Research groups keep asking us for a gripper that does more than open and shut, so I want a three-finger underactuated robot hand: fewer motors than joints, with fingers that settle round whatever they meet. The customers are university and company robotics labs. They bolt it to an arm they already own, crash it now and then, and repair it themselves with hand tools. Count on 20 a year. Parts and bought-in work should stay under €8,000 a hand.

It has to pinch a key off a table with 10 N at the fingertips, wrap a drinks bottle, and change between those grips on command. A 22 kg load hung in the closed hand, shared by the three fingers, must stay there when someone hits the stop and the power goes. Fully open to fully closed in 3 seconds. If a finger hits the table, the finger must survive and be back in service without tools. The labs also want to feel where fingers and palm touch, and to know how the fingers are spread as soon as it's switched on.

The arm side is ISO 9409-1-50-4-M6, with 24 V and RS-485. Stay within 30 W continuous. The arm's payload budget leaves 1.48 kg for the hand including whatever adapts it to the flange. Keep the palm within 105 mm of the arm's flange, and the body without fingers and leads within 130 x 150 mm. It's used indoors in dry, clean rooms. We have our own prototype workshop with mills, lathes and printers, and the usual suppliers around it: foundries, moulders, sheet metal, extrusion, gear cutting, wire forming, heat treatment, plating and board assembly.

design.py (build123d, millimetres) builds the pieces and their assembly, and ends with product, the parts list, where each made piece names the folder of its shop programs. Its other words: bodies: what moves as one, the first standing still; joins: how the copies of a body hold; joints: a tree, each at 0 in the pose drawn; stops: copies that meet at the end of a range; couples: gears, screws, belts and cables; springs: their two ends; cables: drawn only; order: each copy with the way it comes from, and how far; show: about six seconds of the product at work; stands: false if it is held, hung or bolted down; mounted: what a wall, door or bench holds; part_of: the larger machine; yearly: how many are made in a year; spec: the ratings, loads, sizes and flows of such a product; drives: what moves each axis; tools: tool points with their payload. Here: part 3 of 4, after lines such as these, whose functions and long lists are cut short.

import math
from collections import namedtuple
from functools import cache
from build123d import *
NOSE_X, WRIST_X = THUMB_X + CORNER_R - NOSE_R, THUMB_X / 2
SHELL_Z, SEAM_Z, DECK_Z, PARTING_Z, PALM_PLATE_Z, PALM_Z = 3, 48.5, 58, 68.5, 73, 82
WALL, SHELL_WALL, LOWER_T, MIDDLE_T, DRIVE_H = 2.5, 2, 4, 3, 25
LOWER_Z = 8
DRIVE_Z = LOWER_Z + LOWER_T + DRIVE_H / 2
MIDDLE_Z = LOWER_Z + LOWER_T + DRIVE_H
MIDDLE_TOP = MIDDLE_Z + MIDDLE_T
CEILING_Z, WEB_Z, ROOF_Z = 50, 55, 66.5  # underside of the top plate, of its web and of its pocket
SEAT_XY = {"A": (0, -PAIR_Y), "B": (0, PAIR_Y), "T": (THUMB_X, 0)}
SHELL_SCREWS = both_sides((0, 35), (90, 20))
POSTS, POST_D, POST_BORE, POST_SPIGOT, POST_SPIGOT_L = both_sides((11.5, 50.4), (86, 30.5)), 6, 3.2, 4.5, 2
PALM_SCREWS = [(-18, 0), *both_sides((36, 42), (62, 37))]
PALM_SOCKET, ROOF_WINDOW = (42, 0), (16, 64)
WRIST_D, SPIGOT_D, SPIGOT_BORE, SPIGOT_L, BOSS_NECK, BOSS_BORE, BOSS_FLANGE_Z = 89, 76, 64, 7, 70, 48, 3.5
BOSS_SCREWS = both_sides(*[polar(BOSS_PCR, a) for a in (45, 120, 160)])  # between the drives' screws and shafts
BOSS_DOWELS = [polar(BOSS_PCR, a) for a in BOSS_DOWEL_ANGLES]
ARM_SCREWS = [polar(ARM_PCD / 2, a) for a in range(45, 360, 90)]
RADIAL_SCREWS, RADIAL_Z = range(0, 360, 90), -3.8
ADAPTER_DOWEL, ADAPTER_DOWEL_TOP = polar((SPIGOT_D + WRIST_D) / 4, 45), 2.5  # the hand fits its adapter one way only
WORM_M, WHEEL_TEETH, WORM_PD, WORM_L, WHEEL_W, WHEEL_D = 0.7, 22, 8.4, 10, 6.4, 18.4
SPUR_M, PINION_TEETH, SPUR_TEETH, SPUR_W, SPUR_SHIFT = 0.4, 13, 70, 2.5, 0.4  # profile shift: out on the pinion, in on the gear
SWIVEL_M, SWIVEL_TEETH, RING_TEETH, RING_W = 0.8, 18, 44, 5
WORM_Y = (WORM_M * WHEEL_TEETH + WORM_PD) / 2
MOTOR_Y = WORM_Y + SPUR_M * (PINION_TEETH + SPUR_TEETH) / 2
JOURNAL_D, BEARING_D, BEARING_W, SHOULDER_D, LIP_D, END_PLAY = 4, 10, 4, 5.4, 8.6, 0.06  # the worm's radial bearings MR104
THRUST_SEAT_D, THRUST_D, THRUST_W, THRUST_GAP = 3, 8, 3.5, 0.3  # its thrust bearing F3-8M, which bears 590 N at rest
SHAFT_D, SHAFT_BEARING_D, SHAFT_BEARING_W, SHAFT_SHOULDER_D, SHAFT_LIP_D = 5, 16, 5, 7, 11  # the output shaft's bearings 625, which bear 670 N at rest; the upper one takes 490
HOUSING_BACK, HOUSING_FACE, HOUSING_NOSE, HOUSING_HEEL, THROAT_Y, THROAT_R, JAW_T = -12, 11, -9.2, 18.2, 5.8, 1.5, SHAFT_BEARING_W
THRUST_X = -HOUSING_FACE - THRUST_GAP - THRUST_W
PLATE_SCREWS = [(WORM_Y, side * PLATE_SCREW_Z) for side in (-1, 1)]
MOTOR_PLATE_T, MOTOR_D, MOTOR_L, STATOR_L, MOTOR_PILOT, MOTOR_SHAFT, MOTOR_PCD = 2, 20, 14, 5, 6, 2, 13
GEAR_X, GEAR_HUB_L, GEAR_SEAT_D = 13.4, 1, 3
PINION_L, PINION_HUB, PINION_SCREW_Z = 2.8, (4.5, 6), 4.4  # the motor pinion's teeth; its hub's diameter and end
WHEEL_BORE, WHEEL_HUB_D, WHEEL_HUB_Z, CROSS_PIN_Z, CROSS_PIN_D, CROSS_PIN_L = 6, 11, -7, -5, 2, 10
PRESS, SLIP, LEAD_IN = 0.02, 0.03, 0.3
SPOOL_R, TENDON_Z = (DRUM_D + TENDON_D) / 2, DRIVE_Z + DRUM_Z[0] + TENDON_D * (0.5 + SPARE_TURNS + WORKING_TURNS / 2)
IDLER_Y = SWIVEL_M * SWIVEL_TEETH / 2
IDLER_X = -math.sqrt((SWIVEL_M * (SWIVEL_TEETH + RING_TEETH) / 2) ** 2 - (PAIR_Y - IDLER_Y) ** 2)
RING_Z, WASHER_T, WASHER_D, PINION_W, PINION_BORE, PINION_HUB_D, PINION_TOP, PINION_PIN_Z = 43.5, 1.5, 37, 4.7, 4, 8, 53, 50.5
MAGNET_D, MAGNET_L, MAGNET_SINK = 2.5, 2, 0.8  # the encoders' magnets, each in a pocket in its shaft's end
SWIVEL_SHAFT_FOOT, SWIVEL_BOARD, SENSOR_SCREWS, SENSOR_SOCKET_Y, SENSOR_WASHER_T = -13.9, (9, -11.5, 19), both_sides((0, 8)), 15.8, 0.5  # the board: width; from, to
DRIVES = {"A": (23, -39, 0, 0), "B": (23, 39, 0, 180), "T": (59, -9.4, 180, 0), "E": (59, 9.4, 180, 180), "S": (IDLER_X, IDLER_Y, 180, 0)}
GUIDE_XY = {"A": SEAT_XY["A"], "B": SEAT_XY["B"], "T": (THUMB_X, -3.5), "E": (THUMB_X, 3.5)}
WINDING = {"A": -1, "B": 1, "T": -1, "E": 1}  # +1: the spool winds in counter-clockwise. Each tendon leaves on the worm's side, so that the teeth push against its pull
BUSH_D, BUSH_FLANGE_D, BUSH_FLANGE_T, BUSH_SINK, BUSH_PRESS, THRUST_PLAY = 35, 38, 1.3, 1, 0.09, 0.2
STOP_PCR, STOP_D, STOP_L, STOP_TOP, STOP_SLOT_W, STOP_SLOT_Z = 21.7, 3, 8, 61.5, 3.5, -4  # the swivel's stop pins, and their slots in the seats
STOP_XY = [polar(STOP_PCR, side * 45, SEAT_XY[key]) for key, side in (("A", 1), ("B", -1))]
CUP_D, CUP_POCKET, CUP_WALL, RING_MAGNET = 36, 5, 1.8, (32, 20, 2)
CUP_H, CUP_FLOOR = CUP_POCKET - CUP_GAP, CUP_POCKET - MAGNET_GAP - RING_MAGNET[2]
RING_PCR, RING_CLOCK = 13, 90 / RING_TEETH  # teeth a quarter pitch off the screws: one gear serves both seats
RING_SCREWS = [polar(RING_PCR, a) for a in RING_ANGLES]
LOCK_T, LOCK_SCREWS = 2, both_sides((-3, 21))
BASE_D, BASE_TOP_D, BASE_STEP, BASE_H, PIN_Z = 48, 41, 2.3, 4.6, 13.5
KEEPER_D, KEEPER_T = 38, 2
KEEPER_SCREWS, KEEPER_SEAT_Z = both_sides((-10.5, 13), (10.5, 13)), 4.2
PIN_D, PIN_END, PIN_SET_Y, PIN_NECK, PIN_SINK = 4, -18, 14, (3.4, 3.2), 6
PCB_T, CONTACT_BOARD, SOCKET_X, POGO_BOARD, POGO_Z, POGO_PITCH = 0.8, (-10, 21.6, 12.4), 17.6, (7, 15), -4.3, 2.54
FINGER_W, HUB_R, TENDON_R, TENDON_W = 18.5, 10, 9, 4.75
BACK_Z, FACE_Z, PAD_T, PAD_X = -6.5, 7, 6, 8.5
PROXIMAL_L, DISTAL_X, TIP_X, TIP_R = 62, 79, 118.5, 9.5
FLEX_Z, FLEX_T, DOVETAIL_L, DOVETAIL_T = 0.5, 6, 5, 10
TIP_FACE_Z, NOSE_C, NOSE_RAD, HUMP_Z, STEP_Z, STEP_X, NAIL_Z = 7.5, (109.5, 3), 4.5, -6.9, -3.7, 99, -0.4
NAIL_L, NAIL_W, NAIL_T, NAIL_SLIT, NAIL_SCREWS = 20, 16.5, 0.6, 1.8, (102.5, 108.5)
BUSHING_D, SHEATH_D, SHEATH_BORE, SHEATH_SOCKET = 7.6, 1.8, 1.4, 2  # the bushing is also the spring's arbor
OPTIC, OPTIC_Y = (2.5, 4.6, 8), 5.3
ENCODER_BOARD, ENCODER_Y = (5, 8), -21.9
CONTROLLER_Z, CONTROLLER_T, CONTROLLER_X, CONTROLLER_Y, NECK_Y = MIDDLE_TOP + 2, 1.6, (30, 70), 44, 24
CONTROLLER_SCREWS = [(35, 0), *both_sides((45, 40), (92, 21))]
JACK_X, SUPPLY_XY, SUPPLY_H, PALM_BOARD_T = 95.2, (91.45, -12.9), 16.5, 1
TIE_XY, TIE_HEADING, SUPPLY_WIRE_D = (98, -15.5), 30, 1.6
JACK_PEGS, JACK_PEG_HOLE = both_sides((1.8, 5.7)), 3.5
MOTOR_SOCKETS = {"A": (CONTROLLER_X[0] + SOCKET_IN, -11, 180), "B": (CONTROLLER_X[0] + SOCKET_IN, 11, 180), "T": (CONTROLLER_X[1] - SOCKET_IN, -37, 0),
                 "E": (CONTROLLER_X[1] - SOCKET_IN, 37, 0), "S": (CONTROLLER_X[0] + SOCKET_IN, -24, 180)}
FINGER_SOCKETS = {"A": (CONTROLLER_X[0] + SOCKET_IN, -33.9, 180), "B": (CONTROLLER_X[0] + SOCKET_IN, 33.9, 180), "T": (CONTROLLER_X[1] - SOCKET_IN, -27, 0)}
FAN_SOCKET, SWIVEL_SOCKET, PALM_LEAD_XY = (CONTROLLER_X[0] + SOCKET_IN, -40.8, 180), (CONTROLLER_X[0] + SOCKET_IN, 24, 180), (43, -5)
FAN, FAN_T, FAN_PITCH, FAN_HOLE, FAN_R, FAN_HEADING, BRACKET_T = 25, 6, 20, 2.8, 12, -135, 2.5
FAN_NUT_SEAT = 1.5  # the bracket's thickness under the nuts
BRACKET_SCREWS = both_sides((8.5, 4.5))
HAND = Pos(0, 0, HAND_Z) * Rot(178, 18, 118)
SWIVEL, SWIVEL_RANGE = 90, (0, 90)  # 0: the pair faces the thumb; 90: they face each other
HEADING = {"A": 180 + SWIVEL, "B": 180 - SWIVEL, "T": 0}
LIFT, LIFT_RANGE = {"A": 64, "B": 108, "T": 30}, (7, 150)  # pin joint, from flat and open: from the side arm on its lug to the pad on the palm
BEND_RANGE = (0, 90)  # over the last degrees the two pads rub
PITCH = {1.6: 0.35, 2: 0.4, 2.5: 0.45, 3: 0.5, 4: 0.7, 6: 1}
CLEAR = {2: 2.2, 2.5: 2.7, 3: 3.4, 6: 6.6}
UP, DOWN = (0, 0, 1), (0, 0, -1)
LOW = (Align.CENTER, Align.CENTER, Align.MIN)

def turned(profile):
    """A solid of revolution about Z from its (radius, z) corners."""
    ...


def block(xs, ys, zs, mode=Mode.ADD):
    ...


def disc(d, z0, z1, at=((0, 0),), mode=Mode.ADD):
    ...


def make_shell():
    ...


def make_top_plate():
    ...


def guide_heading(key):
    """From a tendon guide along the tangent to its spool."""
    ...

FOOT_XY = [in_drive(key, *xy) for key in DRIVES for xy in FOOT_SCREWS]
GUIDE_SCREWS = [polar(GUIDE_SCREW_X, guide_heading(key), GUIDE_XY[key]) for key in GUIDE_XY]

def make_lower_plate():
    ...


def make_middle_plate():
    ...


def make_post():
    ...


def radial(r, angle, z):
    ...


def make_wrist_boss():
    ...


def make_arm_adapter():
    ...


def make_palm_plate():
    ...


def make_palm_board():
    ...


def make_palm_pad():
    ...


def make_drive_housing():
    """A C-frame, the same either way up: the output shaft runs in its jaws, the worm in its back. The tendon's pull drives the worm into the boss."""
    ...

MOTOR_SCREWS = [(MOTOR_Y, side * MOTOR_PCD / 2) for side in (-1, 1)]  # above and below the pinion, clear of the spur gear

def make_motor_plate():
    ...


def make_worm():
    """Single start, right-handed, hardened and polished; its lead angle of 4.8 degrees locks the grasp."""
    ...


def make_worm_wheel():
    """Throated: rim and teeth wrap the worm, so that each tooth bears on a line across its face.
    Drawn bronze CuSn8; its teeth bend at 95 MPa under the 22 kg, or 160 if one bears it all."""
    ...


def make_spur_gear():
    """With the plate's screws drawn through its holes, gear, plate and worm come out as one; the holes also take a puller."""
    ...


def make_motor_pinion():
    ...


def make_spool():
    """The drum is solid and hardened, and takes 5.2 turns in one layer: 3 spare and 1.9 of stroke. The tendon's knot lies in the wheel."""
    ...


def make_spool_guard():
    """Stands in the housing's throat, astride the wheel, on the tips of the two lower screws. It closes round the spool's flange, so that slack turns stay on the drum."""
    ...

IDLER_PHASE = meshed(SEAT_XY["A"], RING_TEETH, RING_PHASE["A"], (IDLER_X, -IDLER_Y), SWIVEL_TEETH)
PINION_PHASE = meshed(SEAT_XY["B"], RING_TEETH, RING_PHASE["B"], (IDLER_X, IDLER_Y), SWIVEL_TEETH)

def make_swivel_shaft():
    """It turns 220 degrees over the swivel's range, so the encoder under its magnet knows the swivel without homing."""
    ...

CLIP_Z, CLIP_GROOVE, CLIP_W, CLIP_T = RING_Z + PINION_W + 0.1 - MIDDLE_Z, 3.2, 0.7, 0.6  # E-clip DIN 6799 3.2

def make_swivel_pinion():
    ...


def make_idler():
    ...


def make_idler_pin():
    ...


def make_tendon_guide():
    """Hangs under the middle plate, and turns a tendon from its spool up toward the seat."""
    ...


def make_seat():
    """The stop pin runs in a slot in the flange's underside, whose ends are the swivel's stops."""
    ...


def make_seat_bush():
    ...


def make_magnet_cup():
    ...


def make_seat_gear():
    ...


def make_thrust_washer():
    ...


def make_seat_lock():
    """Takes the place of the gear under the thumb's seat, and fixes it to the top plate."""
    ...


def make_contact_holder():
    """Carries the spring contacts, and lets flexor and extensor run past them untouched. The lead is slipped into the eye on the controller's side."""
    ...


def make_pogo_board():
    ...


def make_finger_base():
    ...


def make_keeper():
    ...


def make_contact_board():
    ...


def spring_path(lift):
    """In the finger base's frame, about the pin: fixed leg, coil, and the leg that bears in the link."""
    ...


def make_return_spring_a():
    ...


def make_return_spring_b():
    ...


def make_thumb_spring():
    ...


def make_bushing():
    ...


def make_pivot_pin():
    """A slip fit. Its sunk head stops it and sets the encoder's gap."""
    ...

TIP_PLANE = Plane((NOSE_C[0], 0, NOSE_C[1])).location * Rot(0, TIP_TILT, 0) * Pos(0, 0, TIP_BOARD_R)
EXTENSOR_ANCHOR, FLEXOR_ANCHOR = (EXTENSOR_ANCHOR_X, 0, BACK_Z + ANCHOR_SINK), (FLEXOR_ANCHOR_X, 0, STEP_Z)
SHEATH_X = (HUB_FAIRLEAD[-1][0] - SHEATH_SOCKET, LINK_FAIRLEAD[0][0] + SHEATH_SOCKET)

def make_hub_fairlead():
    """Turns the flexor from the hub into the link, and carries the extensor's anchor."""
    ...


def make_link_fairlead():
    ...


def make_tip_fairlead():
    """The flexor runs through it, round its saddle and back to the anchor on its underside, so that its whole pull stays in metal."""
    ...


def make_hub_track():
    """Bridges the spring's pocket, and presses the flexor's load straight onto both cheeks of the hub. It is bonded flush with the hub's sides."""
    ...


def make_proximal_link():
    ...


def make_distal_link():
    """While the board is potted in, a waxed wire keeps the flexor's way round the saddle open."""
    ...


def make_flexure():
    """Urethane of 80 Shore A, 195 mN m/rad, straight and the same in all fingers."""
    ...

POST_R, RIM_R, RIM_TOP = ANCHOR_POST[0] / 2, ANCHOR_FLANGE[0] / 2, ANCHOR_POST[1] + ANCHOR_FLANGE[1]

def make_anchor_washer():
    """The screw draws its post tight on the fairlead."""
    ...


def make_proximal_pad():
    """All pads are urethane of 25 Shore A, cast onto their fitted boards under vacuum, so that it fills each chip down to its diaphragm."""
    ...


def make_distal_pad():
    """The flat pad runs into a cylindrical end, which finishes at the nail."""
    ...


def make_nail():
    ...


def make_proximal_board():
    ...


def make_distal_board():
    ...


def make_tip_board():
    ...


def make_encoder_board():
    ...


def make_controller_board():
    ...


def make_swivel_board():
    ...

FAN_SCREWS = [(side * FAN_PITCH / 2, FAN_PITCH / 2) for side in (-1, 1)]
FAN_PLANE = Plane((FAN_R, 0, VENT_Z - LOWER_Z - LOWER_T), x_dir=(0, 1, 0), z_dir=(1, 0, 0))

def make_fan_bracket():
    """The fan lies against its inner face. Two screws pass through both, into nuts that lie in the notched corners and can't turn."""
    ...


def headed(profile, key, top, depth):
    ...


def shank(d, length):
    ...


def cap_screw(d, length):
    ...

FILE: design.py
def sunk_screw(d, length):
    return headed([*shank(d, length), (d / 2, -0.62 * d), (1.12 * d, 0), (0, 0)], {2: 1.3, 2.5: 1.5, 3: 2}[d], 0, 0.44 * d)


def button_screw(length):
    return headed([*shank(2.5, length), (1.25, 0), (2.35, 0), (2.35, 0.2), (2.15, 0.55), (1.6, 1.05), (0.95, 1.4), (0, 1.4)], 1.5, 1.4, 0.85)


def set_screw(d, length):
    return headed([*shank(d, length), (d / 2, 0), (0, 0)], {1.6: 0.7, 3: 1.5}[d], 0, 0.55 * d)


def m2_nut():
    with BuildPart() as p:
        with BuildSketch():
            RegularPolygon(2, 6, major_radius=False)
            Circle(1, mode=Mode.SUBTRACT)
        extrude(amount=1.6)
    return p.part


def dowel(d, length):
    return turned([(0, 0), (0.4 * d, 0), (d / 2, 0.1 * d), (d / 2, length - 0.1 * d), (0.4 * d, length), (0, length)])


def sleeve(bore, outside, z0, z1):
    return turned([(bore / 2, z0), (outside / 2, z0), (outside / 2, z1), (bore / 2, z1)])


def make_outer_ring(outside, inner_ring, width):
    r, shield, rim = outside / 2, inner_ring / 2 + 0.15, 0.42 * outside
    return turned([(shield, 0.3), (rim, 0.3), (rim, 0), (r, 0), (r, width), (rim, width), (rim, width - 0.3), (shield, width - 0.3)])


def make_e_clip():
    with BuildPart() as p:
        add(sleeve(CLIP_GROOVE, 7, 0, CLIP_T))
        block((0, 4), (-1.35, 1.35), (0, CLIP_T), Mode.SUBTRACT)
    return p.part


def make_stator():
    """Flat brushless motor: flange face at z = 0, with the tab of its flat lead."""
    with BuildPart() as p:
        disc(MOTOR_D, -STATOR_L, 0)
        disc(MOTOR_PILOT - SLIP, 0, 1.5)
        block((-3, 3), (MOTOR_D / 2 - 1, MOTOR_D / 2 + 1.9), (-STATOR_L + 0.5, -1.5))
        disc(MOTOR_SHAFT + 0.06, -STATOR_L, 1.5, mode=Mode.SUBTRACT)
        disc(2, -3.5, 0, [(x - MOTOR_Y, y) for x, y in MOTOR_SCREWS], Mode.SUBTRACT)
    return p.part


def make_rotor():
    r, end = MOTOR_D / 2, GEAR_X + PINION_HUB[1] - HOUSING_FACE
    return turned([(0, -MOTOR_L), (r - 1, -MOTOR_L), (r, 1 - MOTOR_L), (r, -STATOR_L - 0.3), (MOTOR_SHAFT / 2, -STATOR_L - 0.3), (MOTOR_SHAFT / 2, end - 0.2), (MOTOR_SHAFT / 2 - 0.2, end), (0, end)])

def make_fan():
    with BuildPart() as p:
        with BuildSketch():
            RectangleRounded(FAN, FAN, 2)
            Circle(FAN / 2 - 1, mode=Mode.SUBTRACT)
            with GridLocations(FAN_PITCH, FAN_PITCH, 2, 2):
                Circle(FAN_HOLE / 2, mode=Mode.SUBTRACT)
        extrude(amount=FAN_T)
        disc(12, 0, FAN_T - 0.5)
        with PolarLocations(8.7, 3):
            Box(6.4, 1.2, 0.8, align=LOW)
        with Locations((0, 0, 3.3)), PolarLocations(8.2, 7):
            Box(5, 4.6, 0.5, rotation=(40, 0, 0))
    return p.part


def make_pogo_strip():
    height = KEEPER_T - POGO_Z - PCB_T
    with BuildPart() as p:
        block((-POGO_PITCH / 2, POGO_PITCH / 2), (-2 * POGO_PITCH, 2 * POGO_PITCH), (0, 2.8))
        with GridLocations(0, POGO_PITCH, 1, 4):
            add(turned([(0, 2.8), (0.75, 2.8), (0.75, 4.2), (0.5, 4.2), (0.5, height - 0.3), (0.25, height), (0, height)]))
    return p.part


def side_socket(poles):
    """JST SH side-entry header with its plug in, mouth toward +X."""
    with BuildPart() as p:
        block((-1.7, 2.55), (-poles / 2 - 1, poles / 2 + 1), (0, 2.9))
        block((2.55, 4.4), (-poles / 2 - 0.5, poles / 2 + 0.5), (0.2, 2.7))
        with Locations((4.4, 0, 1.45)), GridLocations(0, 1, 1, poles):
            Box(0.6, 0.6, 0.8, mode=Mode.SUBTRACT)
    return p.part


def top_socket(poles):
    """JST SH top-entry header with its plug in."""
    width, depth, height = poles + 2, 2.9, 4.3
    with BuildPart() as p:
        block((-depth / 2, depth / 2), (-width / 2, width / 2), (0, height))
        block((0.2 - depth / 2, depth / 2 - 0.2), (0.4 - width / 2, width / 2 - 0.4), (height, height + 2))
    return p.part


def make_supply_socket():
    """JST VH top-entry header with its plug in, about the middle of its pins; the lock is on +X."""
    with BuildPart() as p:
        block((-4.8, 2), (-3.93, 3.93), (0, SUPPLY_H))
        block((2, 3.7), (-2.73, 2.73), (0, 10.9))
    return p.part


def make_cable_tie():
    """Drawn tight through its hole, round the edge of the lower plate and both supply leads."""
    with BuildPart() as p:
        with BuildSketch(Plane.YZ):
            with Locations((2.7, (LOWER_T + SUPPLY_WIRE_D) / 2)):
                RectangleRounded(6.4, LOWER_T + SUPPLY_WIRE_D + 2, 1.2)
                RectangleRounded(4.4, LOWER_T + SUPPLY_WIRE_D, 0.2, mode=Mode.SUBTRACT)
        extrude(amount=1.25, both=True)
        block((-2.2, 2.2), (-0.5, 4), (LOWER_T + SUPPLY_WIRE_D + 0.5, LOWER_T + SUPPLY_WIRE_D + 3.8))
    return p.part


JACK_H, PLUG_IN, PLUG_L = 16.4, 12, 31


def make_network_jack():
    with BuildPart() as p:
        block((-7.8, 7.8), (-7.8, 7.8), (0, JACK_H))
        disc(JACK_PEG_HOLE - 0.2, -2.2, 0, JACK_PEGS)
        block((-4.05, 4.05), (-5.9, 5.9), (JACK_H - PLUG_IN, JACK_H), Mode.SUBTRACT)
        block((4, 5.05), (-3.1, 3.1), (JACK_H - PLUG_IN, JACK_H), Mode.SUBTRACT)
        block((4, 5.7), (-3.1, 3.1), (JACK_H - PLUG_IN, JACK_H - 1.5), Mode.SUBTRACT)  # the latch springs out behind the lip
        block((4, 5.7), (-1.7, 1.7), (JACK_H - PLUG_IN, JACK_H), Mode.SUBTRACT)
    return p.part


def make_network_plug():
    with BuildPart() as p:
        block((-4, 4), (-5.85, 5.85), (0, 21))
        with BuildSketch(Plane.XZ):
            Polygon((3.9, 0), (4.7, 0), (5.6, PLUG_IN - 1.6), (4.95, PLUG_IN - 1.6), (4.1, 1.2), (3.9, 1.2), align=None)
        extrude(amount=3, both=True)
        block((4.95, 5.6), (-1.6, 1.6), (PLUG_IN - 1.6, 17))
        with Locations((0, 0, 21)):
            Cone(4, 3.2, PLUG_L - 21, align=LOW)
    return p.part


def make_supply_plug():
    """A two-pole in-line plug and socket, mated; along Z."""
    with BuildPart() as p:
        block((-3.6, 3.6), (-5.4, 5.4), (0, 14))
        block((-4.6, 4.6), (-6.2, 6.2), (14, 26))
        block((-3.6, 3.6), (-5.4, 5.4), (26, 36))
        fillet(p.edges().filter_by(Axis.Z), 1)
        block((-1.7, 1.7), (5, 7.6), (7, 20))
    return p.part


def make_proximal_sheath():
    """Keeps the potting out of the flexor's straight run between two fairleads."""
    return Plane((0, 0, TENDON_W), z_dir=(1, 0, 0)) * sleeve(SHEATH_BORE, SHEATH_D, *SHEATH_X)


def make_optical_module():
    with BuildPart() as p:
        block((-OPTIC[0] / 2, OPTIC[0] / 2), (-OPTIC[1] / 2, OPTIC[1] / 2), (-OPTIC[2], 0))
    return p.part


# ================================================================ where everything stands
FINGERS, TENDONS = list(SEAT_XY), list(GUIDE_XY)
OVER = Rot(180, 0, 0)
SEAT = {k: HAND * Pos(*SEAT_XY[k], PARTING_Z) * Rot(0, 0, HEADING[k]) for k in FINGERS}
PIN = {k: SEAT[k] * Pos(0, 0, PIN_Z) for k in FINGERS}
PROXIMAL = {k: PIN[k] * Rot(0, -LIFT[k], 0) for k in FINGERS}
DISTAL = PROXIMAL  # with the flexure straight, both links lie in the finger's frame
OUTPUT = {k: HAND * Pos(x, y, DRIVE_Z) * Rot(0, 0, heading) for k, (x, y, heading, over) in DRIVES.items()}
DRIVE = {k: OUTPUT[k] * Rot(DRIVES[k][3], 0, 0) for k in DRIVES}
WORM = {k: DRIVE[k] * Plane((0, WORM_Y, 0), x_dir=(0, -1, 0), z_dir=(1, 0, 0)).location for k in DRIVES}
MOTOR_PLATE = {k: DRIVE[k] * Plane.YZ.offset(HOUSING_FACE).location for k in DRIVES}
MOTOR = {k: MOTOR_PLATE[k] * Pos(MOTOR_Y, 0) * Rot(0, 0, DRIVES[k][3]) for k in DRIVES}
GUIDE = {k: HAND * Pos(*GUIDE_XY[k], MIDDLE_Z) * Rot(0, 0, guide_heading(k)) for k in TENDONS}
SWIVEL_SHAFT = HAND * Pos(IDLER_X, IDLER_Y, DRIVE_Z) * Rot(0, 0, PINION_PHASE)
SENSOR = HAND * Pos(IDLER_X, IDLER_Y, LOWER_Z - SENSOR_WASHER_T - PCB_T)
IDLER = HAND * Pos(IDLER_X, -IDLER_Y, 0)
FAN_BRACKET = HAND * Pos(*SEAT_XY["A"], LOWER_Z + LOWER_T) * Rot(0, 0, FAN_HEADING)
TIE = HAND * Pos(*TIE_XY, LOWER_Z) * Rot(0, 0, TIE_HEADING)
WRIST = HAND * Pos(WRIST_X, 0, 0)
JACK = HAND * Pos(JACK_X, 0, CONTROLLER_Z) * OVER
BOARD_TOP = CONTROLLER_Z + CONTROLLER_T
RING_TOP = CEILING_Z - PARTING_Z  # in the seat's frame
SUPPLY_PLUG = HAND * Plane((116, 29, 18), x_dir=(1, -0.13, 0), z_dir=(4, 30, -21)).location
WORM_BEARINGS, SHAFT_BEARINGS = (-HOUSING_FACE, HOUSING_FACE - BEARING_W), (Pos(0, 0, -DRIVE_H / 2), Pos(0, 0, DRIVE_H / 2) * OVER)
OPTIC_SPOTS = lambda k: [frame[k] * Pos(x, side * OPTIC_Y, z - PCB_T) for frame, x, z in (
    (PROXIMAL, PROXIMAL_L - DOVETAIL_L - OPTIC[0] / 2, FACE_Z), (DISTAL, DISTAL_X + DOVETAIL_L + OPTIC[0] / 2, TIP_FACE_Z)) for side in (-1, 1)]
ANCHORS = lambda k: [PROXIMAL[k] * Pos(EXTENSOR_ANCHOR) * OVER, DISTAL[k] * Pos(FLEXOR_ANCHOR) * OVER]
NAIL_SPOTS = lambda k: [DISTAL[k] * Pos(x, 0, NAIL_Z) * OVER for x in NAIL_SCREWS]


def on_controller(x, y, facing):
    return HAND * Pos(x, y, BOARD_TOP) * Rot(0, 0, facing)


def facing_out(at, along):
    """A screw's place: its shank points along."""
    return Plane(at, z_dir=-Vector(along)).location


if __name__ == "__main__":
    inner_ring, outer_ring = sleeve(JOURNAL_D, 6, 0, BEARING_W), make_outer_ring(BEARING_D, 6, BEARING_W)
    shaft_ring, jaw_ring = sleeve(SHAFT_D, 8.5, 0, SHAFT_BEARING_W), make_outer_ring(SHAFT_BEARING_D, 8.5, SHAFT_BEARING_W)
    worm_race, housing_race = sleeve(THRUST_SEAT_D, THRUST_D - 0.2, THRUST_W - 1, THRUST_W), sleeve(THRUST_SEAT_D + 0.2, THRUST_D, 0, THRUST_W - 1)
    housing, motor_plate, stator, rotor = make_drive_housing(), make_motor_plate(), make_stator(), make_rotor()
    worm, wheel, spur, pinion, spool, guide = make_worm(), make_worm_wheel(), make_spur_gear(), make_motor_pinion(), make_spool(), make_tendon_guide()
    seat, bush, cup, ring, thrust, holder = make_seat(), make_seat_bush(), make_magnet_cup(), make_seat_gear(), make_thrust_washer(), make_contact_holder()
    base, keeper, bushing, post = make_finger_base(), make_keeper(), make_bushing(), make_post()
    proximal, distal, flexure, nail = make_proximal_link(), make_distal_link(), make_flexure(), make_nail()
    proximal_pad, distal_pad, optic = make_proximal_pad(), make_distal_pad(), make_optical_module()
    wide_socket, narrow_socket, upright_socket = side_socket(8), side_socket(4), top_socket(4)
    m2x5, m2x6, m25x8, m25x12 = sunk_screw(2, 5), sunk_screw(2, 6), sunk_screw(2.5, 8), sunk_screw(2.5, 12)
    button, long_button, insert, keeper_screw = button_screw(4), button_screw(6), sleeve(2.5, 3.5, -4, 0), cap_screw(2, 4)
    guard, pin, anchor, magnet = make_spool_guard(), make_pivot_pin(), make_anchor_washer(), sleeve(0, MAGNET_D, 0, MAGNET_L)
    assembly = Compound(children=[
        HAND * Pos(0, 0, LOWER_Z) * make_lower_plate(),  # Lower plate-1
        HAND * Pos(0, 0, MIDDLE_Z) * make_middle_plate(),  # Middle plate-1
        HAND * make_top_plate(),  # Top plate-1
        HAND * make_shell(),  # Shell-1
        WRIST * make_wrist_boss(),  # Wrist boss-1
        WRIST * make_arm_adapter(),  # Arm adapter-1
        *[HAND * Pos(x, y, MIDDLE_TOP) * post for x, y in POSTS],  # Post
        *[HAND * Pos(x, y, MIDDLE_Z) * OVER * cap_screw(3, 20) for x, y in POSTS],  # Post screw
        *[HAND * Pos(x, y, SHELL_Z) * OVER * sunk_screw(3, 8) for x, y in SHELL_SCREWS],  # Shell screw
        *[WRIST * Pos(x, y, BOSS_FLANGE_Z) * OVER * cap_screw(3, 8) for x, y in BOSS_SCREWS],  # Boss screw
        *[WRIST * Pos(x, y, BOSS_FLANGE_Z) * dowel(3, 8) for x, y in BOSS_DOWELS],  # Boss dowel
        WRIST * Pos(*ADAPTER_DOWEL, ADAPTER_DOWEL_TOP) * OVER * dowel(3, 8),  # Adapter dowel-1
        *[WRIST * facing_out(*radial(WRIST_D / 2, a, RADIAL_Z)) * sunk_screw(2.5, 10) for a in RADIAL_SCREWS],  # Adapter screw
        *[WRIST * Pos(x, y, -SPIGOT_L) * cap_screw(6, 12) for x, y in ARM_SCREWS],  # Arm screw
        HAND * Pos(0, 0, PARTING_Z) * make_palm_plate(),  # Palm plate-1
        HAND * Pos(0, 0, PALM_PLATE_Z) * make_palm_board(),  # Palm board-1
        HAND * Pos(0, 0, PALM_PLATE_Z) * make_palm_pad(),  # Palm pad-1
        *[HAND * Pos(x, y, PARTING_Z) * OVER * sleeve(3, 4, -4, 0) for x, y in PALM_SCREWS],  # Palm insert
        *[HAND * Pos(x, y, ROOF_Z) * OVER * cap_screw(3, 6) for x, y in PALM_SCREWS],  # Palm screw
        *[DRIVE[k] * housing for k in DRIVES],  # Drive housing
        *[MOTOR_PLATE[k] * motor_plate for k in DRIVES],  # Motor plate
        *[MOTOR_PLATE[k] * Pos(x, y, MOTOR_PLATE_T) * m2x6 for k in DRIVES for x, y in PLATE_SCREWS],  # Plate screw
        *[MOTOR_PLATE[k] * Pos(x, y, MOTOR_PLATE_T) * m2x5 for k in DRIVES for x, y in MOTOR_SCREWS],  # Motor screw
        *[MOTOR[k] * stator for k in DRIVES],  # Motor stator
        *[MOTOR[k] * rotor for k in DRIVES],  # Motor rotor
        *[WORM[k] * Pos(WORM_Y - MOTOR_Y, 0, GEAR_X) * pinion for k in DRIVES],  # Motor pinion
        *[WORM[k] * Pos(WORM_Y - MOTOR_Y, 0, GEAR_X) * facing_out(*radial(MOTOR_SHAFT / 2 + 2, 180, PINION_SCREW_Z)) * set_screw(1.6, 2) for k in DRIVES],  # Motor set screw
        *[WORM[k] * Pos(0, 0, GEAR_X) * Rot(0, 0, 180 / SPUR_TEETH) * spur for k in DRIVES],  # Spur gear
        *[WORM[k] * worm for k in DRIVES],  # Worm
        *[WORM[k] * Pos(0, 0, z) * inner_ring for k in DRIVES for z in WORM_BEARINGS],  # Worm bearing inner
        *[WORM[k] * Pos(0, 0, z) * outer_ring for k in DRIVES for z in WORM_BEARINGS],  # Worm bearing outer
        *[WORM[k] * Pos(0, 0, THRUST_X) * worm_race for k in DRIVES],  # Thrust bearing inner
        *[WORM[k] * Pos(0, 0, THRUST_X) * housing_race for k in DRIVES],  # Thrust bearing outer
        *[OUTPUT[k] * Rot(0, 0, 90) * wheel for k in DRIVES],  # Worm wheel
        *[OUTPUT[k] * spool for k in TENDONS],  # Spool
        *[OUTPUT[k] * Rot(0, 0, DRIVES[k][3]) * guard for k in TENDONS],  # Spool guard
        SWIVEL_SHAFT * make_swivel_shaft(),  # Swivel shaft-1
        SWIVEL_SHAFT * Pos(0, 0, SWIVEL_SHAFT_FOOT + MAGNET_SINK) * OVER * magnet,  # Swivel magnet-1
        SENSOR * make_swivel_board(),  # Swivel board-1
        SENSOR * Pos(0, SENSOR_SOCKET_Y, PCB_T) * Rot(0, 0, 90) * top_socket(3),  # Sensor socket-1
        *[SENSOR * Pos(x, y, PCB_T) * sleeve(CLEAR[2.5], 6, 0, SENSOR_WASHER_T) for x, y in SENSOR_SCREWS],  # Sensor washer
        *[SENSOR * Pos(x, y) * OVER * button_screw(5) for x, y in SENSOR_SCREWS],  # Sensor screw
        *[OUTPUT[k] * Pos(0, CROSS_PIN_L / 2, CROSS_PIN_Z) * Rot(90, 0, 0) * dowel(CROSS_PIN_D, CROSS_PIN_L) for k in DRIVES],  # Cross pin
        *[OUTPUT[k] * end * shaft_ring for k in DRIVES for end in SHAFT_BEARINGS],  # Shaft bearing inner
        *[OUTPUT[k] * end * jaw_ring for k in DRIVES for end in SHAFT_BEARINGS],  # Shaft bearing outer
        *[HAND * Pos(x, y, LOWER_Z) * OVER * m25x12 for x, y in FOOT_XY],  # Lower drive screw
        *[HAND * Pos(x, y, MIDDLE_TOP) * m25x8 for x, y in FOOT_XY],  # Upper drive screw
        *[GUIDE[k] * guide for k in TENDONS],  # Tendon guide
        *[HAND * Pos(x, y, MIDDLE_TOP) * long_button for x, y in GUIDE_SCREWS],  # Guide screw
        SWIVEL_SHAFT * Pos(0, 0, RING_Z - DRIVE_Z) * make_swivel_pinion(),  # Swivel pinion-1
        SWIVEL_SHAFT * Pos(-PINION_HUB_D / 2, 0, PINION_PIN_Z - DRIVE_Z) * Rot(0, 90, 0) * dowel(CROSS_PIN_D, PINION_HUB_D),  # Pinion pin-1
        IDLER * Pos(0, 0, RING_Z) * Rot(0, 0, IDLER_PHASE) * make_idler(),  # Idler-1
        IDLER * Pos(0, 0, MIDDLE_Z) * make_idler_pin(),  # Idler pin-1
        IDLER * Pos(0, 0, MIDDLE_Z + CLIP_Z + 0.1) * make_e_clip(),  # Idler clip-1
        *[HAND * Pos(*SEAT_XY[k], DECK_Z - BUSH_SINK) * bush for k in FINGERS],  # Seat bush
        *[HAND * Pos(x, y, STOP_TOP - STOP_L) * dowel(STOP_D, STOP_L) for x, y in STOP_XY],  # Stop pin
        *[SEAT[k] * seat for k in FINGERS],  # Seat
        *[SEAT[k] * Pos(0, 0, RING_TOP - WASHER_T) * thrust for k in "AB"],  # Thrust washer
        *[SEAT[k] * Pos(0, 0, RING_Z - PARTING_Z) * Rot(0, 0, RING_CLOCK) * ring for k in "AB"],  # Seat gear
        *[SEAT[k] * Pos(x, y, RING_Z - PARTING_Z) * OVER * m25x12 for k in "AB" for x, y in RING_SCREWS],  # Gear screw
        SEAT["T"] * Pos(0, 0, RING_TOP - LOCK_T) * make_seat_lock(),  # Seat lock-1
        *[SEAT["T"] * Pos(x, y, RING_TOP - LOCK_T) * OVER * m25x8 for x, y in RING_SCREWS + LOCK_SCREWS],  # Lock screw
        *[SEAT[k] * Pos(0, 0, -CUP_POCKET) * cup for k in FINGERS],  # Magnet cup
        *[SEAT[k] * Pos(0, 0, CUP_FLOOR - CUP_POCKET) * sleeve(RING_MAGNET[1], RING_MAGNET[0], 0, RING_MAGNET[2]) for k in FINGERS],  # Ring magnet
        *[SEAT[k] * holder for k in FINGERS],  # Contact holder
        *[SEAT[k] * Pos(0, 0, POGO_Z) * make_pogo_board() for k in FINGERS],  # Pogo board
        *[SEAT[k] * Pos(0, 0, POGO_Z + PCB_T) * make_pogo_strip() for k in FINGERS],  # Spring contacts
        *[SEAT[k] * Pos(0, 0, POGO_Z) * OVER * upright_socket for k in FINGERS],  # Seat socket
        *[SEAT[k] * base for k in FINGERS],  # Finger base
        *[SEAT[k] * keeper for k in FINGERS],  # Keeper
        *[SEAT[k] * Pos(x, y, KEEPER_SEAT_Z) * keeper_screw for k in FINGERS for x, y in KEEPER_SCREWS],  # Keeper screw
        *[SEAT[k] * Pos(0, 0, KEEPER_T) * make_contact_board() for k in FINGERS],  # Contact board
        *[SEAT[k] * Pos(SOCKET_X, 0, KEEPER_T + PCB_T) * wide_socket for k in FINGERS],  # Base socket
        *[PIN[k] * Rot(-90, 0, 0) * pin for k in FINGERS],  # Pivot pin
        *[PIN[k] * Pos(0, PIN_END + MAGNET_SINK, 0) * Rot(90, 0, 0) * magnet for k in FINGERS],  # Encoder magnet
        *[PIN[k] * Pos(0, PIN_SET_Y, PIN_NECK[0] / 2 + 6) * set_screw(3, 6) for k in FINGERS],  # Pin set screw
        PIN["A"] * make_return_spring_a(),  # Return spring A-1
        PIN["B"] * make_return_spring_b(),  # Return spring B-1
        PIN["T"] * make_thumb_spring(),  # Thumb spring-1
        *[PROXIMAL[k] * proximal for k in FINGERS],  # Proximal link
        *[PROXIMAL[k] * Rot(90, 0, 0) * bushing for k in FINGERS],  # Bushing
        *[PROXIMAL[k] * make_hub_track() for k in FINGERS],  # Hub track
        *[PROXIMAL[k] * make_hub_fairlead() for k in FINGERS],  # Hub fairlead
        *[PROXIMAL[k] * make_link_fairlead() for k in FINGERS],  # Link fairlead
        *[PROXIMAL[k] * make_proximal_sheath() for k in FINGERS],  # Proximal sheath
        *[PROXIMAL[k] * Pos(0, ENCODER_Y + PCB_T, 0) * Rot(-90, 0, 0) * Pos(0, 0, -PCB_T) * make_encoder_board() for k in FINGERS],  # Encoder board
        *[PROXIMAL[k] * Pos(0, 0, FACE_Z - PCB_T) * make_proximal_board() for k in FINGERS],  # Proximal board
        *[PROXIMAL[k] * proximal_pad for k in FINGERS],  # Proximal pad
        *[PROXIMAL[k] * flexure for k in FINGERS],  # Flexure
        *[spot * optic for k in FINGERS for spot in OPTIC_SPOTS(k)],  # Optical module
        *[DISTAL[k] * distal for k in FINGERS],  # Distal link
        *[DISTAL[k] * make_tip_fairlead() for k in FINGERS],  # Tip fairlead
        *[DISTAL[k] * Pos(0, 0, TIP_FACE_Z - PCB_T) * make_distal_board() for k in FINGERS],  # Distal board
        *[DISTAL[k] * TIP_PLANE * make_tip_board() for k in FINGERS],  # Tip board
        *[DISTAL[k] * distal_pad for k in FINGERS],  # Distal pad
        *[DISTAL[k] * Pos(0, 0, NAIL_Z - NAIL_T) * nail for k in FINGERS],  # Nail
        *[spot * insert for k in FINGERS for spot in NAIL_SPOTS(k)],  # Finger insert
        *[spot * anchor for k in FINGERS for spot in ANCHORS(k)],  # Anchor washer
        *[spot * Pos(0, 0, RIM_TOP) * button_screw(8) for k in FINGERS for spot in ANCHORS(k)],  # Anchor screw
        *[spot * Pos(0, 0, NAIL_T) * button for k in FINGERS for spot in NAIL_SPOTS(k)],  # Nail screw
        HAND * Pos(0, 0, CONTROLLER_Z) * make_controller_board(),  # Controller board-1
        *[HAND * Pos(x, y, MIDDLE_TOP) * sleeve(2.7, 5, 0, CONTROLLER_Z - MIDDLE_TOP) for x, y in CONTROLLER_SCREWS],  # Board spacer
        *[HAND * Pos(x, y, BOARD_TOP) * cap_screw(2.5, 8) for x, y in CONTROLLER_SCREWS],  # Board screw
        *[on_controller(*MOTOR_SOCKETS[k]) * wide_socket for k in DRIVES],  # Motor socket
        *[on_controller(*FINGER_SOCKETS[k]) * narrow_socket for k in FINGERS],  # Finger socket
        on_controller(*FAN_SOCKET) * side_socket(2),  # Fan socket-1
        on_controller(*SWIVEL_SOCKET) * side_socket(3),  # Swivel socket-1
        on_controller(*PALM_LEAD_XY, 0) * upright_socket,  # Palm socket-1
        HAND * Pos(*PALM_SOCKET, PALM_PLATE_Z) * OVER * upright_socket,  # Palm socket-2
        HAND * Pos(*SUPPLY_XY, CONTROLLER_Z) * OVER * make_supply_socket(),  # Supply socket-1
        TIE * make_cable_tie(),  # Cable tie-1
        JACK * make_network_jack(),  # Network jack-1
        JACK * Pos(0, 0, JACK_H - PLUG_IN) * make_network_plug(),  # Network plug-1
        SUPPLY_PLUG * make_supply_plug(),  # Supply plug-1
        FAN_BRACKET * make_fan_bracket(),  # Fan bracket-1
        FAN_BRACKET * FAN_PLANE.location * make_fan(),  # Fan-1
        *[FAN_BRACKET * FAN_PLANE.location * Pos(x, y) * OVER * cap_screw(2, 10) for x, y in FAN_SCREWS],  # Fan screw
        *[FAN_BRACKET * FAN_PLANE.location * Pos(x, y, FAN_T + FAN_NUT_SEAT) * Rot(0, 0, 30) * m2_nut() for x, y in FAN_SCREWS],  # Fan nut
        *[FAN_BRACKET * Pos(x, y, BRACKET_T) * cap_screw(2.5, 6) for x, y in BRACKET_SCREWS],  # Bracket screw
    ])


# ================================================================ the product
def at(frame, *xyz):
    return [round(v, 3) for v in (frame * Pos(*xyz)).position]


def way(frame, *xyz):
    return [round(v, 6) for v in ((frame * Pos(*xyz)).position - frame.position).normalized()]


def some(name, index, each=1):
    """The copies of a piece that belong to drive or finger number index."""
    return [f"{name}-{index * each + j + 1}" for j in range(each)]


def every(name, count):
    return some(name, 0, count)


def put(copies, frame, direction, travel=40):
    return {"put": [copies] if isinstance(copies, str) else copies, "from": way(frame, *direction), "travel": travel}


def cable(d, finish, *points):
    return {"d": d, "finish": finish, "through": [[body, at(frame, *xyz), way(frame, *heading)] for body, frame, xyz, heading in points]}


def made(material, finish, **more):
    return {"material": material, "finish": finish, **more}


def bought(name, grams, finish, material, **more):
    return {"bought": name, "grams": grams, "finish": finish, "material": material, **more}


X, Y, BACK, LEFT = (1, 0, 0), (0, 1, 0), (-1, 0, 0), (0, -1, 0)
FINGER_NAME = {"A": "finger A", "B": "finger B", "T": "thumb"}
DRIVE_NAME = {"A": "flexor A", "B": "flexor B", "T": "thumb flexor", "E": "thumb extensor", "S": "swivel"}
SEAT_BODY = {"A": "seat A", "B": "seat B", "T": "base"}
SPRING = {"A": "Return spring A-1", "B": "Return spring B-1", "T": "Thumb spring-1"}
SHAFT = {**{k: f"Spool-{i + 1}" for i, k in enumerate(TENDONS)}, "S": "Swivel shaft-1"}
link_body, tip_body = (lambda k: FINGER_NAME[k] + " link"), (lambda k: FINGER_NAME[k] + " tip")

ALUMINIUM, BLACK, CLEAR_RESIN, PAD_RUBBER = "aluminium 6061-T6", "black anodised", "#b8ae78 clear", "#2b2826 rubber"
MOTOR_NAME = "flat brushless motor 20 mm, 24 V 5 W, 7.7 mN m, with Hall sensors"

pieces = {
    "Lower plate": made(ALUMINIUM, "aluminium"), "Middle plate": made("aluminium 7075-T6", "aluminium"), "Top plate": made(ALUMINIUM, BLACK), "Post": made(ALUMINIUM, "aluminium"),
    "Shell": made("PA12", "#1c1b1b plastic"), "Wrist boss": made(ALUMINIUM, "aluminium"), "Arm adapter": made(ALUMINIUM, "aluminium"),
    "Palm plate": made("PA12", "#34312f plastic"), "Palm pad": made("rubber", "#3d3936 rubber"),
    "Drive housing": made(ALUMINIUM, "aluminium"), "Motor plate": made(ALUMINIUM, "aluminium"), "Motor pinion": made("stainless steel 303", "stainless steel"),
    "Spur gear": made("aluminium 7075-T6", "aluminium"), "Worm": made("alloy steel 42CrMo4", "steel"), "Worm wheel": made("phosphor bronze", "bronze"),
    "Spool": made("alloy steel 42CrMo4", "steel"), "Swivel shaft": made("alloy steel 42CrMo4", "steel"), "Tendon guide": made("aluminium 7075-T6", "aluminium"),
    "Swivel pinion": made("stainless steel 303", "stainless steel"), "Idler": made("phosphor bronze", "bronze"), "Idler pin": made("alloy steel 42CrMo4", "steel"),
    "Seat bush": made("acetal (POM)", "black plastic"), "Seat": made(ALUMINIUM, BLACK), "Thrust washer": made("acetal (POM)", "white plastic"),
    "Seat gear": made("aluminium 7075-T6", "aluminium"), "Seat lock": made(ALUMINIUM, "aluminium"), "Magnet cup": made("free-cutting steel 11SMnPb30", "zinc steel"),
    "Contact holder": made("PA12", "black plastic"), "Finger base": made(ALUMINIUM, BLACK), "Keeper": made("stainless steel 430", "stainless steel"),
    "Return spring A": made("spring steel", "steel"), "Return spring B": made("spring steel", "steel"), "Thumb spring": made("spring steel", "steel"),
    "Proximal link": made("resin", CLEAR_RESIN), "Distal link": made("resin", CLEAR_RESIN), "Bushing": made("phosphor bronze", "bronze"),
    "Proximal pad": made("rubber", PAD_RUBBER), "Distal pad": made("rubber", PAD_RUBBER), "Flexure": made("rubber", "black rubber"), "Pivot pin": made("alloy steel 42CrMo4", "steel"),
    "Nail": made("stainless steel 304", "stainless steel"), "Fan bracket": made("PA12", "black plastic"),
    **{name + " board": made("FR4", "green") for name in ("Controller", "Palm", "Proximal", "Distal", "Tip", "Encoder", "Contact", "Pogo", "Swivel")},
    "Spool guard": made("PA12", "black plastic"), "Anchor washer": made("stainless steel 303", "stainless steel"),
    **{name: made("aluminium 7075-T6", "grey anodised") for name in ("Hub fairlead", "Link fairlead", "Tip fairlead", "Hub track")}}
for name, piece in pieces.items():
    piece["folder"] = name.lower().replace(" ", "_")
# Screws in metal go in with medium thread lock. The encoders' magnets are magnetised across their diameter.
# Worms, wheels and spur gears are packed with a tacky synthetic worm-gear grease (PAO with PTFE, NLGI 2) as each drive is built.
pieces.update({name: {"bought": standard} for name, standard in {
    "Post screw": "ISO4762 M3x20", "Shell screw": "ISO10642 M3x8", "Boss screw": "ISO4762 M3x8", "Boss dowel": "ISO2338 3x8", "Adapter screw": "ISO10642 M2.5x10",
    "Palm insert": "INSERT M3x4", "Palm screw": "ISO4762 M3x6", "Plate screw": "ISO10642 M2x6", "Motor screw": "ISO10642 M2x5", "Cross pin": "ISO2338 2x10",
    "Shaft bearing inner": "BEARING 625", "Shaft bearing outer": "BEARING 625",
    "Lower drive screw": "ISO10642 M2.5x12", "Upper drive screw": "ISO10642 M2.5x8", "Guide screw": "ISO7380 M2.5x6", "Pinion pin": "ISO2338 2x8",
    "Motor set screw": "ISO4026 M1.6x2", "Stop pin": "ISO2338 3x8", "Adapter dowel": "ISO2338 3x8", "Swivel magnet": "MAGNET 2.5x2", "Sensor washer": "NYLON M2.5", "Sensor screw": "ISO7380 M2.5x5",
    "Idler clip": "DIN6799 3.2", "Gear screw": "ISO10642 M2.5x12", "Lock screw": "ISO10642 M2.5x8", "Keeper screw": "ISO4762 M2x4",
    "Encoder magnet": "MAGNET 2.5x2", "Pin set screw": "ISO4026 M3x6", "Anchor screw": "ISO7380 M2.5x8",
    "Nail screw": "ISO7380 M2.5x4", "Board screw": "ISO4762 M2.5x8", "Fan screw": "ISO4762 M2x10", "Fan nut": "ISO4032 M2", "Bracket screw": "ISO4762 M2.5x6"}.items()})
pieces.update({
    "Arm screw": {"bought": "ISO4762 M6x12", "hosted": True},
    "Motor stator": bought(MOTOR_NAME, 11, "aluminium", "aluminium", threads=[
        {"male": False, "d": 2, "pitch": PITCH[2], "from": [x - MOTOR_Y, y, 0], "to": [x - MOTOR_Y, y, -3.5]} for x, y in MOTOR_SCREWS]),
    "Motor rotor": bought(MOTOR_NAME, 11, "steel", "steel"),
    **{f"{name} {ring}": bought(unit, grams, "steel", "bearing steel 100Cr6") for name, unit, masses in (
        ("Worm bearing", "ball bearing MR104ZZ 4 x 10 x 4", (0.4, 0.9)), ("Thrust bearing", "thrust ball bearing F3-8M 3 x 8 x 3.5", (0.3, 0.6)))
       for ring, grams in zip(("inner", "outer"), masses)},
    "Finger insert": bought("cast-in threaded bush M2.5 x 4", 0.2, "brass", "brass", threads=[{"male": False, "d": 2.5, "pitch": PITCH[2.5], "from": [0, 0, 0], "to": [0, 0, -4]}]),
    "Ring magnet": bought("NdFeB ring magnet N35 32 x 20 x 2", 7.4, "nickel", "steel"),
    "Spring contacts": bought("spring-loaded connector, 4 pins at 2.54, 6.2 high when free, stroke 1.4, 2 A", 0.4, "gold", "brass"),
    "Proximal sheath": bought("nylon tube 1.8 x 1.4, straight", 0.02, "white plastic", "PA6"),
    "Optical module": bought("optical bend sensor: red LED for a fibre, beside a twin phototransistor", 0.1, "black plastic", "PC"),
    "Board spacer": bought("nylon spacer 5 x 2.7 x 2", 0.05, "white plastic", "PA6"),
    "Base socket": bought("JST SH side-entry header with plug, 8 poles, black", 0.3, "black plastic", "PA6"),
    "Motor socket": bought("JST SH side-entry header with plug, 8 poles, 1 A", 0.3, "white plastic", "PA6"),
    "Finger socket": bought("JST SH side-entry header with plug, 4 poles", 0.2, "white plastic", "PA6"),
    "Fan socket": bought("JST SH side-entry header with plug, 2 poles", 0.1, "white plastic", "PA6"),
    "Swivel socket": bought("JST SH side-entry header with plug, 3 poles", 0.15, "white plastic", "PA6"),
    "Sensor socket": bought("JST SH top-entry header with plug, 3 poles", 0.15, "white plastic", "PA6"),
    "Seat socket": bought("JST SH top-entry header with plug, 4 poles", 0.2, "white plastic", "PA6"),
    "Palm socket": bought("JST SH top-entry header with plug, 4 poles", 0.2, "white plastic", "PA6"),
    "Supply socket": bought("JST VH top-entry header with plug, 2 poles, 10 A", 1.5, "white plastic", "PA6"),
    "Cable tie": bought("cable tie 2.5 wide", 0.1, "black plastic", "PA6", flexible=True),
    "Network jack": bought("RJ45 top-entry jack", 3, "steel", "PBT-GF30"),
    "Network plug": bought("RJ45 plug with boot", 2, "#3a62b0 plastic", "PC"),
    "Supply plug": bought("in-line plug and socket, 2 poles, 9 A", 4, "white plastic", "PA6"),
    "Fan": bought("fan 25 x 25 x 6, 5 V 0.4 W", 5, "black plastic", "PBT-GF30")})

bodies = {"base": [], "idler": ["Idler-1"]}
joins = [["Idler pin-1", "Middle plate-1", "press"], ["Palm board-1", "Palm plate-1", "glue"], ["Palm pad-1", "Palm plate-1", "glue"], ["Palm pad-1", "Palm board-1", "overmould"],
         ["Palm socket-2", "Palm board-1", "solder"], ["Network plug-1", "Network jack-1", "snap"], ["Sensor socket-1", "Swivel board-1", "solder"], ["Swivel magnet-1", "Swivel shaft-1", "glue"],
         ["Adapter dowel-1", "Arm adapter-1", "press"], *[[copy, "Middle plate-1", "press"] for copy in every("Post", 4)],
         *[[copy, "Wrist boss-1", "press"] for copy in every("Boss dowel", 2)], *[[copy, "Palm plate-1", "press"] for copy in every("Palm insert", 5)],
         *[[copy, "Top plate-1", "press"] for copy in every("Seat bush", 3) + every("Stop pin", 2)], ["Pinion pin-1", "Swivel shaft-1", "press"], ["Cable tie-1", "Lower plate-1", "tie"]]
CONTROLLER_SOCKETS = [*every("Motor socket", 5), *every("Finger socket", 3), "Fan socket-1", "Swivel socket-1", "Palm socket-1"]
joins += [[copy, "Controller board-1", "solder"] for copy in [*CONTROLLER_SOCKETS, "Supply socket-1", "Network jack-1"]]


def hinge(name, on, moves, frame, xyz, axis, **more):
    return {"name": name, "type": "hinge", "on": on, "moves": moves, "at": at(frame, *xyz), "axis": way(frame, *axis), **more}


def from_pose(limits, now):
    return [limit - now for limit in limits]


joints = [hinge("swivel", "base", "seat B", SEAT["B"], (0, 0, 0), DOWN, range=from_pose(SWIVEL_RANGE, SWIVEL)),
          hinge("swivel A", "base", "seat A", SEAT["A"], (0, 0, 0), UP, range=from_pose(SWIVEL_RANGE, SWIVEL)),
          hinge("idler", "base", "idler", IDLER, (0, 0, RING_Z), UP)]
couples = [{"follows": "swivel shaft", "drive": "swivel", "ratio": RING_TEETH / SWIVEL_TEETH, "between": ["Swivel pinion-1", "Seat gear-2"]},
           {"follows": "idler", "drive": "swivel shaft", "ratio": -1, "between": ["Idler-1", "Swivel pinion-1"]},
           {"follows": "swivel A", "drive": "idler", "ratio": -SWIVEL_TEETH / RING_TEETH, "between": ["Seat gear-1", "Idler-1"]}]
stops = [{"joint": joint, "at": end, "between": [f"Seat-{i}", f"Stop pin-{i}"]} for i, joint in ((1, "swivel A"), (2, "swivel")) for end in from_pose(SWIVEL_RANGE, SWIVEL)]
springs, order = [], []

for i, k in enumerate(DRIVES):
    name, one = DRIVE_NAME[k], lambda piece: some(piece, i)[0]
    worm_rings, shaft_rings = [list(zip(some(piece + " bearing inner", i, 2), some(piece + " bearing outer", i, 2))) for piece in ("Worm", "Shaft")]
    bodies[name + " rotor"] = [one("Motor rotor"), one("Motor pinion"), one("Motor set screw")]
    bodies[name + " worm"] = [one("Worm"), one("Spur gear"), one("Thrust bearing inner"), *some("Worm bearing inner", i, 2)]
    bodies[name + " shaft"] = [SHAFT[k], one("Worm wheel"), one("Cross pin"), *some("Shaft bearing inner", i, 2)] + ["Swivel pinion-1", "Pinion pin-1", "Swivel magnet-1"] * (k == "S")
    joins += [[one("Spur gear"), one("Worm"), "press"], [one("Cross pin"), one("Worm wheel"), "press"], [one("Thrust bearing inner"), one("Worm"), "press"],
              *[[inner, one("Worm"), "press"] for inner, outer in worm_rings], *[[inner, SHAFT[k], "press"] for inner, outer in shaft_rings]]
    joints += [hinge(name + " shaft", "base", name + " shaft", OUTPUT[k], (0, 0, 0), UP), hinge(name + " worm", "base", name + " worm", WORM[k], (0, 0, 0), UP),
               hinge(name + " rotor", "base", name + " rotor", MOTOR[k], (0, 0, 0), UP)]
    couples += [{"follows": name + " worm", "drive": name + " shaft", "ratio": -WHEEL_TEETH if DRIVES[k][3] else WHEEL_TEETH, "between": [one("Worm"), one("Worm wheel")]},
                {"follows": name + " rotor", "drive": name + " worm", "ratio": -SPUR_TEETH / PINION_TEETH, "between": [one("Motor pinion"), one("Spur gear")]}]
    if k != "S":
        finger = "T" if k == "E" else k
        couples.append({"follows": name + " shaft", "drive": FINGER_NAME[finger], "ratio": WINDING[k] * (-1 if k == "E" else 1) * TENDON_R / SPOOL_R, "cable": True})
    # Bearings and gear are pressed onto the bare worm, which stands on the anvil, with the motor plate captive between them; the cartridge then slips into its housing
    order.append({"group": name + " cartridge", "steps": [
        {"put": [one("Worm")]}, put(list(worm_rings[1]), DRIVE[k], X), put(one("Motor plate"), DRIVE[k], X), put(one("Spur gear"), DRIVE[k], X),
        put(list(worm_rings[0]), DRIVE[k], BACK), put([one("Thrust bearing inner"), one("Thrust bearing outer")], DRIVE[k], BACK)]})
    order.append({"group": name + " drive", "steps": [
        {"put": [one("Drive housing")]}, put(f"@{name} cartridge", DRIVE[k], X), put(some("Plate screw", i, 2), DRIVE[k], X), put([one("Motor stator"), one("Motor rotor")], DRIVE[k], BACK),
        put(some("Motor screw", i, 2), DRIVE[k], X), put(one("Motor pinion"), DRIVE[k], X), put(one("Motor set screw"), DRIVE[k], Y),
        put(one("Worm wheel"), DRIVE[k], LEFT), *[put(one("Spool guard"), DRIVE[k], LEFT)] * (k != "S"), put(SHAFT[k], HAND, UP), put(one("Cross pin"), DRIVE[k], LEFT),
        put(list(shaft_rings[0]), HAND, DOWN), put(list(shaft_rings[1]), HAND, UP), *[put("Swivel magnet-1", HAND, DOWN)] * (k == "S")]})

for i, k in enumerate(FINGERS):
    name, one = FINGER_NAME[k], lambda piece: some(piece, i)[0]
    washers, anchors, bushes = [some(piece, i, 2) for piece in ("Anchor washer", "Anchor screw", "Finger insert")]
    optics, flexure = some("Optical module", i, 4), one("Flexure")
    seat_parts = [one(piece) for piece in ("Seat", "Magnet cup", "Ring magnet", "Contact holder", "Pogo board", "Spring contacts", "Seat socket", "Finger base", "Keeper",
                                           "Contact board", "Base socket", "Pivot pin", "Encoder magnet", "Pin set screw")] + some("Keeper screw", i, 4) + [SPRING[k]]
    if k != "T":
        bodies[SEAT_BODY[k]] = seat_parts + [one("Thrust washer"), one("Seat gear"), *some("Gear screw", i, 3)]
    bodies[link_body(k)] = [one(piece) for piece in ("Proximal link", "Bushing", "Hub track", "Hub fairlead", "Link fairlead", "Proximal sheath", "Encoder board", "Proximal board", "Proximal pad")] + [
        flexure, washers[0], anchors[0], *optics[:2]]
    bodies[tip_body(k)] = [one(piece) for piece in ("Distal link", "Tip fairlead", "Distal board", "Tip board", "Distal pad", "Nail")] + [
        *bushes, washers[1], anchors[1], *optics[2:], *some("Nail screw", i, 2)]
    joins += [[one(a), one(b), how] for a, b, how in (
        ("Magnet cup", "Seat", "glue"), ("Ring magnet", "Magnet cup", "glue"), ("Contact holder", "Seat", "glue"), ("Pogo board", "Contact holder", "glue"),
        ("Spring contacts", "Pogo board", "solder"), ("Seat socket", "Pogo board", "solder"), ("Keeper", "Ring magnet", "magnet"), ("Contact board", "Finger base", "glue"),
        ("Base socket", "Contact board", "solder"), ("Encoder magnet", "Pivot pin", "glue"), ("Flexure", "Proximal link", "overmould"), ("Flexure", "Distal link", "overmould"),
        ("Proximal pad", "Proximal board", "overmould"), ("Distal pad", "Distal board", "overmould"), ("Distal pad", "Tip board", "overmould"),
        ("Proximal sheath", "Hub fairlead", "glue"), ("Proximal sheath", "Link fairlead", "glue"),
        *[(piece, "Proximal link", "glue") for piece in ("Bushing", "Hub track", "Hub fairlead", "Link fairlead", "Encoder board", "Proximal board", "Proximal pad")],
        *[(piece, "Distal link", "glue") for piece in ("Tip fairlead", "Distal board", "Tip board", "Distal pad")])]
    joins += [*[[copy, one("Distal link"), "glue"] for copy in bushes],
              *[[copy, one("Proximal board" if j < 2 else "Distal board"), "solder"] for j, copy in enumerate(optics)]]
    middle = ((PROXIMAL_L + DISTAL_X) / 2, 0, FLEX_Z)
    joints += [hinge(name, SEAT_BODY[k], link_body(k), PIN[k], (0, 0, 0), LEFT, range=from_pose(LIFT_RANGE, LIFT[k]), **({} if k == "T" else {"after": {"swivel": -SWIVEL}})),
               hinge(name + " tip", link_body(k), tip_body(k), PROXIMAL[k], middle, LEFT, range=list(BEND_RANGE), flexes=flexure)]
    stops.append({"joint": name, "at": LIFT_RANGE[0] - LIFT[k], "between": [one("Proximal link"), one("Finger base")]})
    legs = spring_path(LIFT[k])
    springs.append({"copy": SPRING[k], "from": [SEAT_BODY[k], at(PIN[k], *(legs[0] @ 0))], "to": [link_body(k), at(PIN[k], *(legs[2] @ 1))]})
    order += [
        {"group": name + " pogo board", "steps": [{"put": [one("Pogo board")]}, put(one("Spring contacts"), HAND, UP), put(one("Seat socket"), HAND, DOWN)]},
        {"group": name + " seat", "steps": [{"put": [one("Seat")]}, *[put(copy, HAND, UP) for copy in (one("Magnet cup"), one("Ring magnet"), one("Contact holder"), f"@{name} pogo board")]]},
        {"group": name + " proximal board", "steps": [{"put": [one("Proximal board")]}, put(one("Proximal pad"), PROXIMAL[k], UP), put(optics[:2], PROXIMAL[k], DOWN)]},
        {"group": name + " distal board", "steps": [{"put": [one("Distal board")]}, put(one("Distal pad"), DISTAL[k], UP), put(one("Tip board"), DISTAL[k] * TIP_PLANE, DOWN), put(optics[2:], DISTAL[k], DOWN)]},
        {"group": name + " tendon way", "steps": [{"put": [one("Hub fairlead")]}, put(one("Proximal sheath"), PROXIMAL[k], X), put(one("Link fairlead"), PROXIMAL[k], X)]},
        {"group": name + " distal link", "steps": [{"put": [one("Distal link")]}, put(one("Tip fairlead"), DISTAL[k], UP), put(bushes, DISTAL[k], DOWN)]},
        {"group": name + " links", "steps": [
            {"put": [one("Proximal link")]}, put(one("Hub track"), PROXIMAL[k], (-1, 0, 2)), put(f"@{name} tendon way", PROXIMAL[k], UP),
            put(flexure, PROXIMAL[k], X), put(f"@{name} distal link", DISTAL[k], X),  # both links lie in the flexure's mould
            {"put": [one("Encoder board")], "path": [[4 * v for v in way(PROXIMAL[k], *Y)], [30 * v for v in way(PROXIMAL[k], *BACK)]]},
            put(f"@{name} proximal board", PROXIMAL[k], UP), put(f"@{name} distal board", DISTAL[k], UP),
            put([one("Nail"), *washers], DISTAL[k], DOWN), put([*some("Nail screw", i, 2), *anchors], DISTAL[k], DOWN),
            put(SPRING[k], PROXIMAL[k], DOWN), put(one("Bushing"), PROXIMAL[k], Y)]},
        {"group": name + " contact board", "steps": [{"put": [one("Contact board")]}, put(one("Base socket"), HAND, UP)]},
        {"group": name + " pin", "steps": [{"put": [one("Pivot pin")]}, put(one("Encoder magnet"), PIN[k], LEFT)]},
        {"group": name + " complete", "steps": [
            {"put": [one("Finger base")]}, put(f"@{name} contact board", SEAT[k], X), put(one("Keeper"), HAND, DOWN), put(some("Keeper screw", i, 4), HAND, UP),
            put(f"@{name} links", HAND, UP), put(f"@{name} pin", PIN[k], Y, 50), put(one("Pin set screw"), HAND, UP)]}]

order += [
    {"group": "palm board", "steps": [{"put": ["Palm board-1"]}, put("Palm socket-2", HAND, DOWN), put("Palm pad-1", HAND, UP)]},
    {"group": "palm", "steps": [{"put": ["Palm plate-1"]}, put(every("Palm insert", 5), HAND, DOWN), put("@palm board", HAND, UP)]},
    *[{"group": f"seat gear {i}", "steps": [{"put": [f"Seat gear-{i}"]}, put(f"Thrust washer-{i}", HAND, UP)]} for i in (1, 2)],
    {"group": "top", "steps": [
        {"put": ["Top plate-1"]}, put(every("Seat bush", 3) + every("Stop pin", 2), HAND, UP), put("@palm", HAND, UP), put(every("Palm screw", 5), HAND, DOWN),
        *[put(f"@{FINGER_NAME[k]} seat", HAND, UP) for k in FINGERS], *[put(copy, HAND, DOWN) for copy in ("@seat gear 1", "@seat gear 2", "Seat lock-1")],
        put(every("Gear screw", 6) + every("Lock screw", 5), HAND, DOWN)]},
    {"group": "middle", "steps": [
        {"put": ["Middle plate-1"]}, put("Idler pin-1", HAND, UP), put("Idler-1", HAND, UP), put("Idler clip-1", HAND, BACK), *[put(copy, HAND, DOWN) for copy in every("Tendon guide", 4)],
        put(every("Guide screw", 4), HAND, UP), put(every("Post", 4), HAND, UP)]},
    {"group": "swivel board", "steps": [{"put": ["Swivel board-1"]}, put("Sensor socket-1", HAND, UP)]},
    {"group": "controller", "steps": [{"put": ["Controller board-1"]}, put(CONTROLLER_SOCKETS, HAND, UP), put(["Supply socket-1", "Network jack-1"], HAND, DOWN)]},
    {"group": "fan", "steps": [{"put": ["Fan bracket-1"]}, put("Fan-1", FAN_BRACKET, BACK), put(every("Fan nut", 2), FAN_BRACKET, X), put(every("Fan screw", 2), FAN_BRACKET, BACK)]},
    {"group": "wrist", "steps": [{"put": ["Wrist boss-1"]}, put(every("Boss dowel", 2), HAND, UP)]},
    {"group": "adapter", "steps": [{"put": ["Arm adapter-1"]}, put(["Adapter dowel-1", *every("Arm screw", 4)], HAND, UP)]},
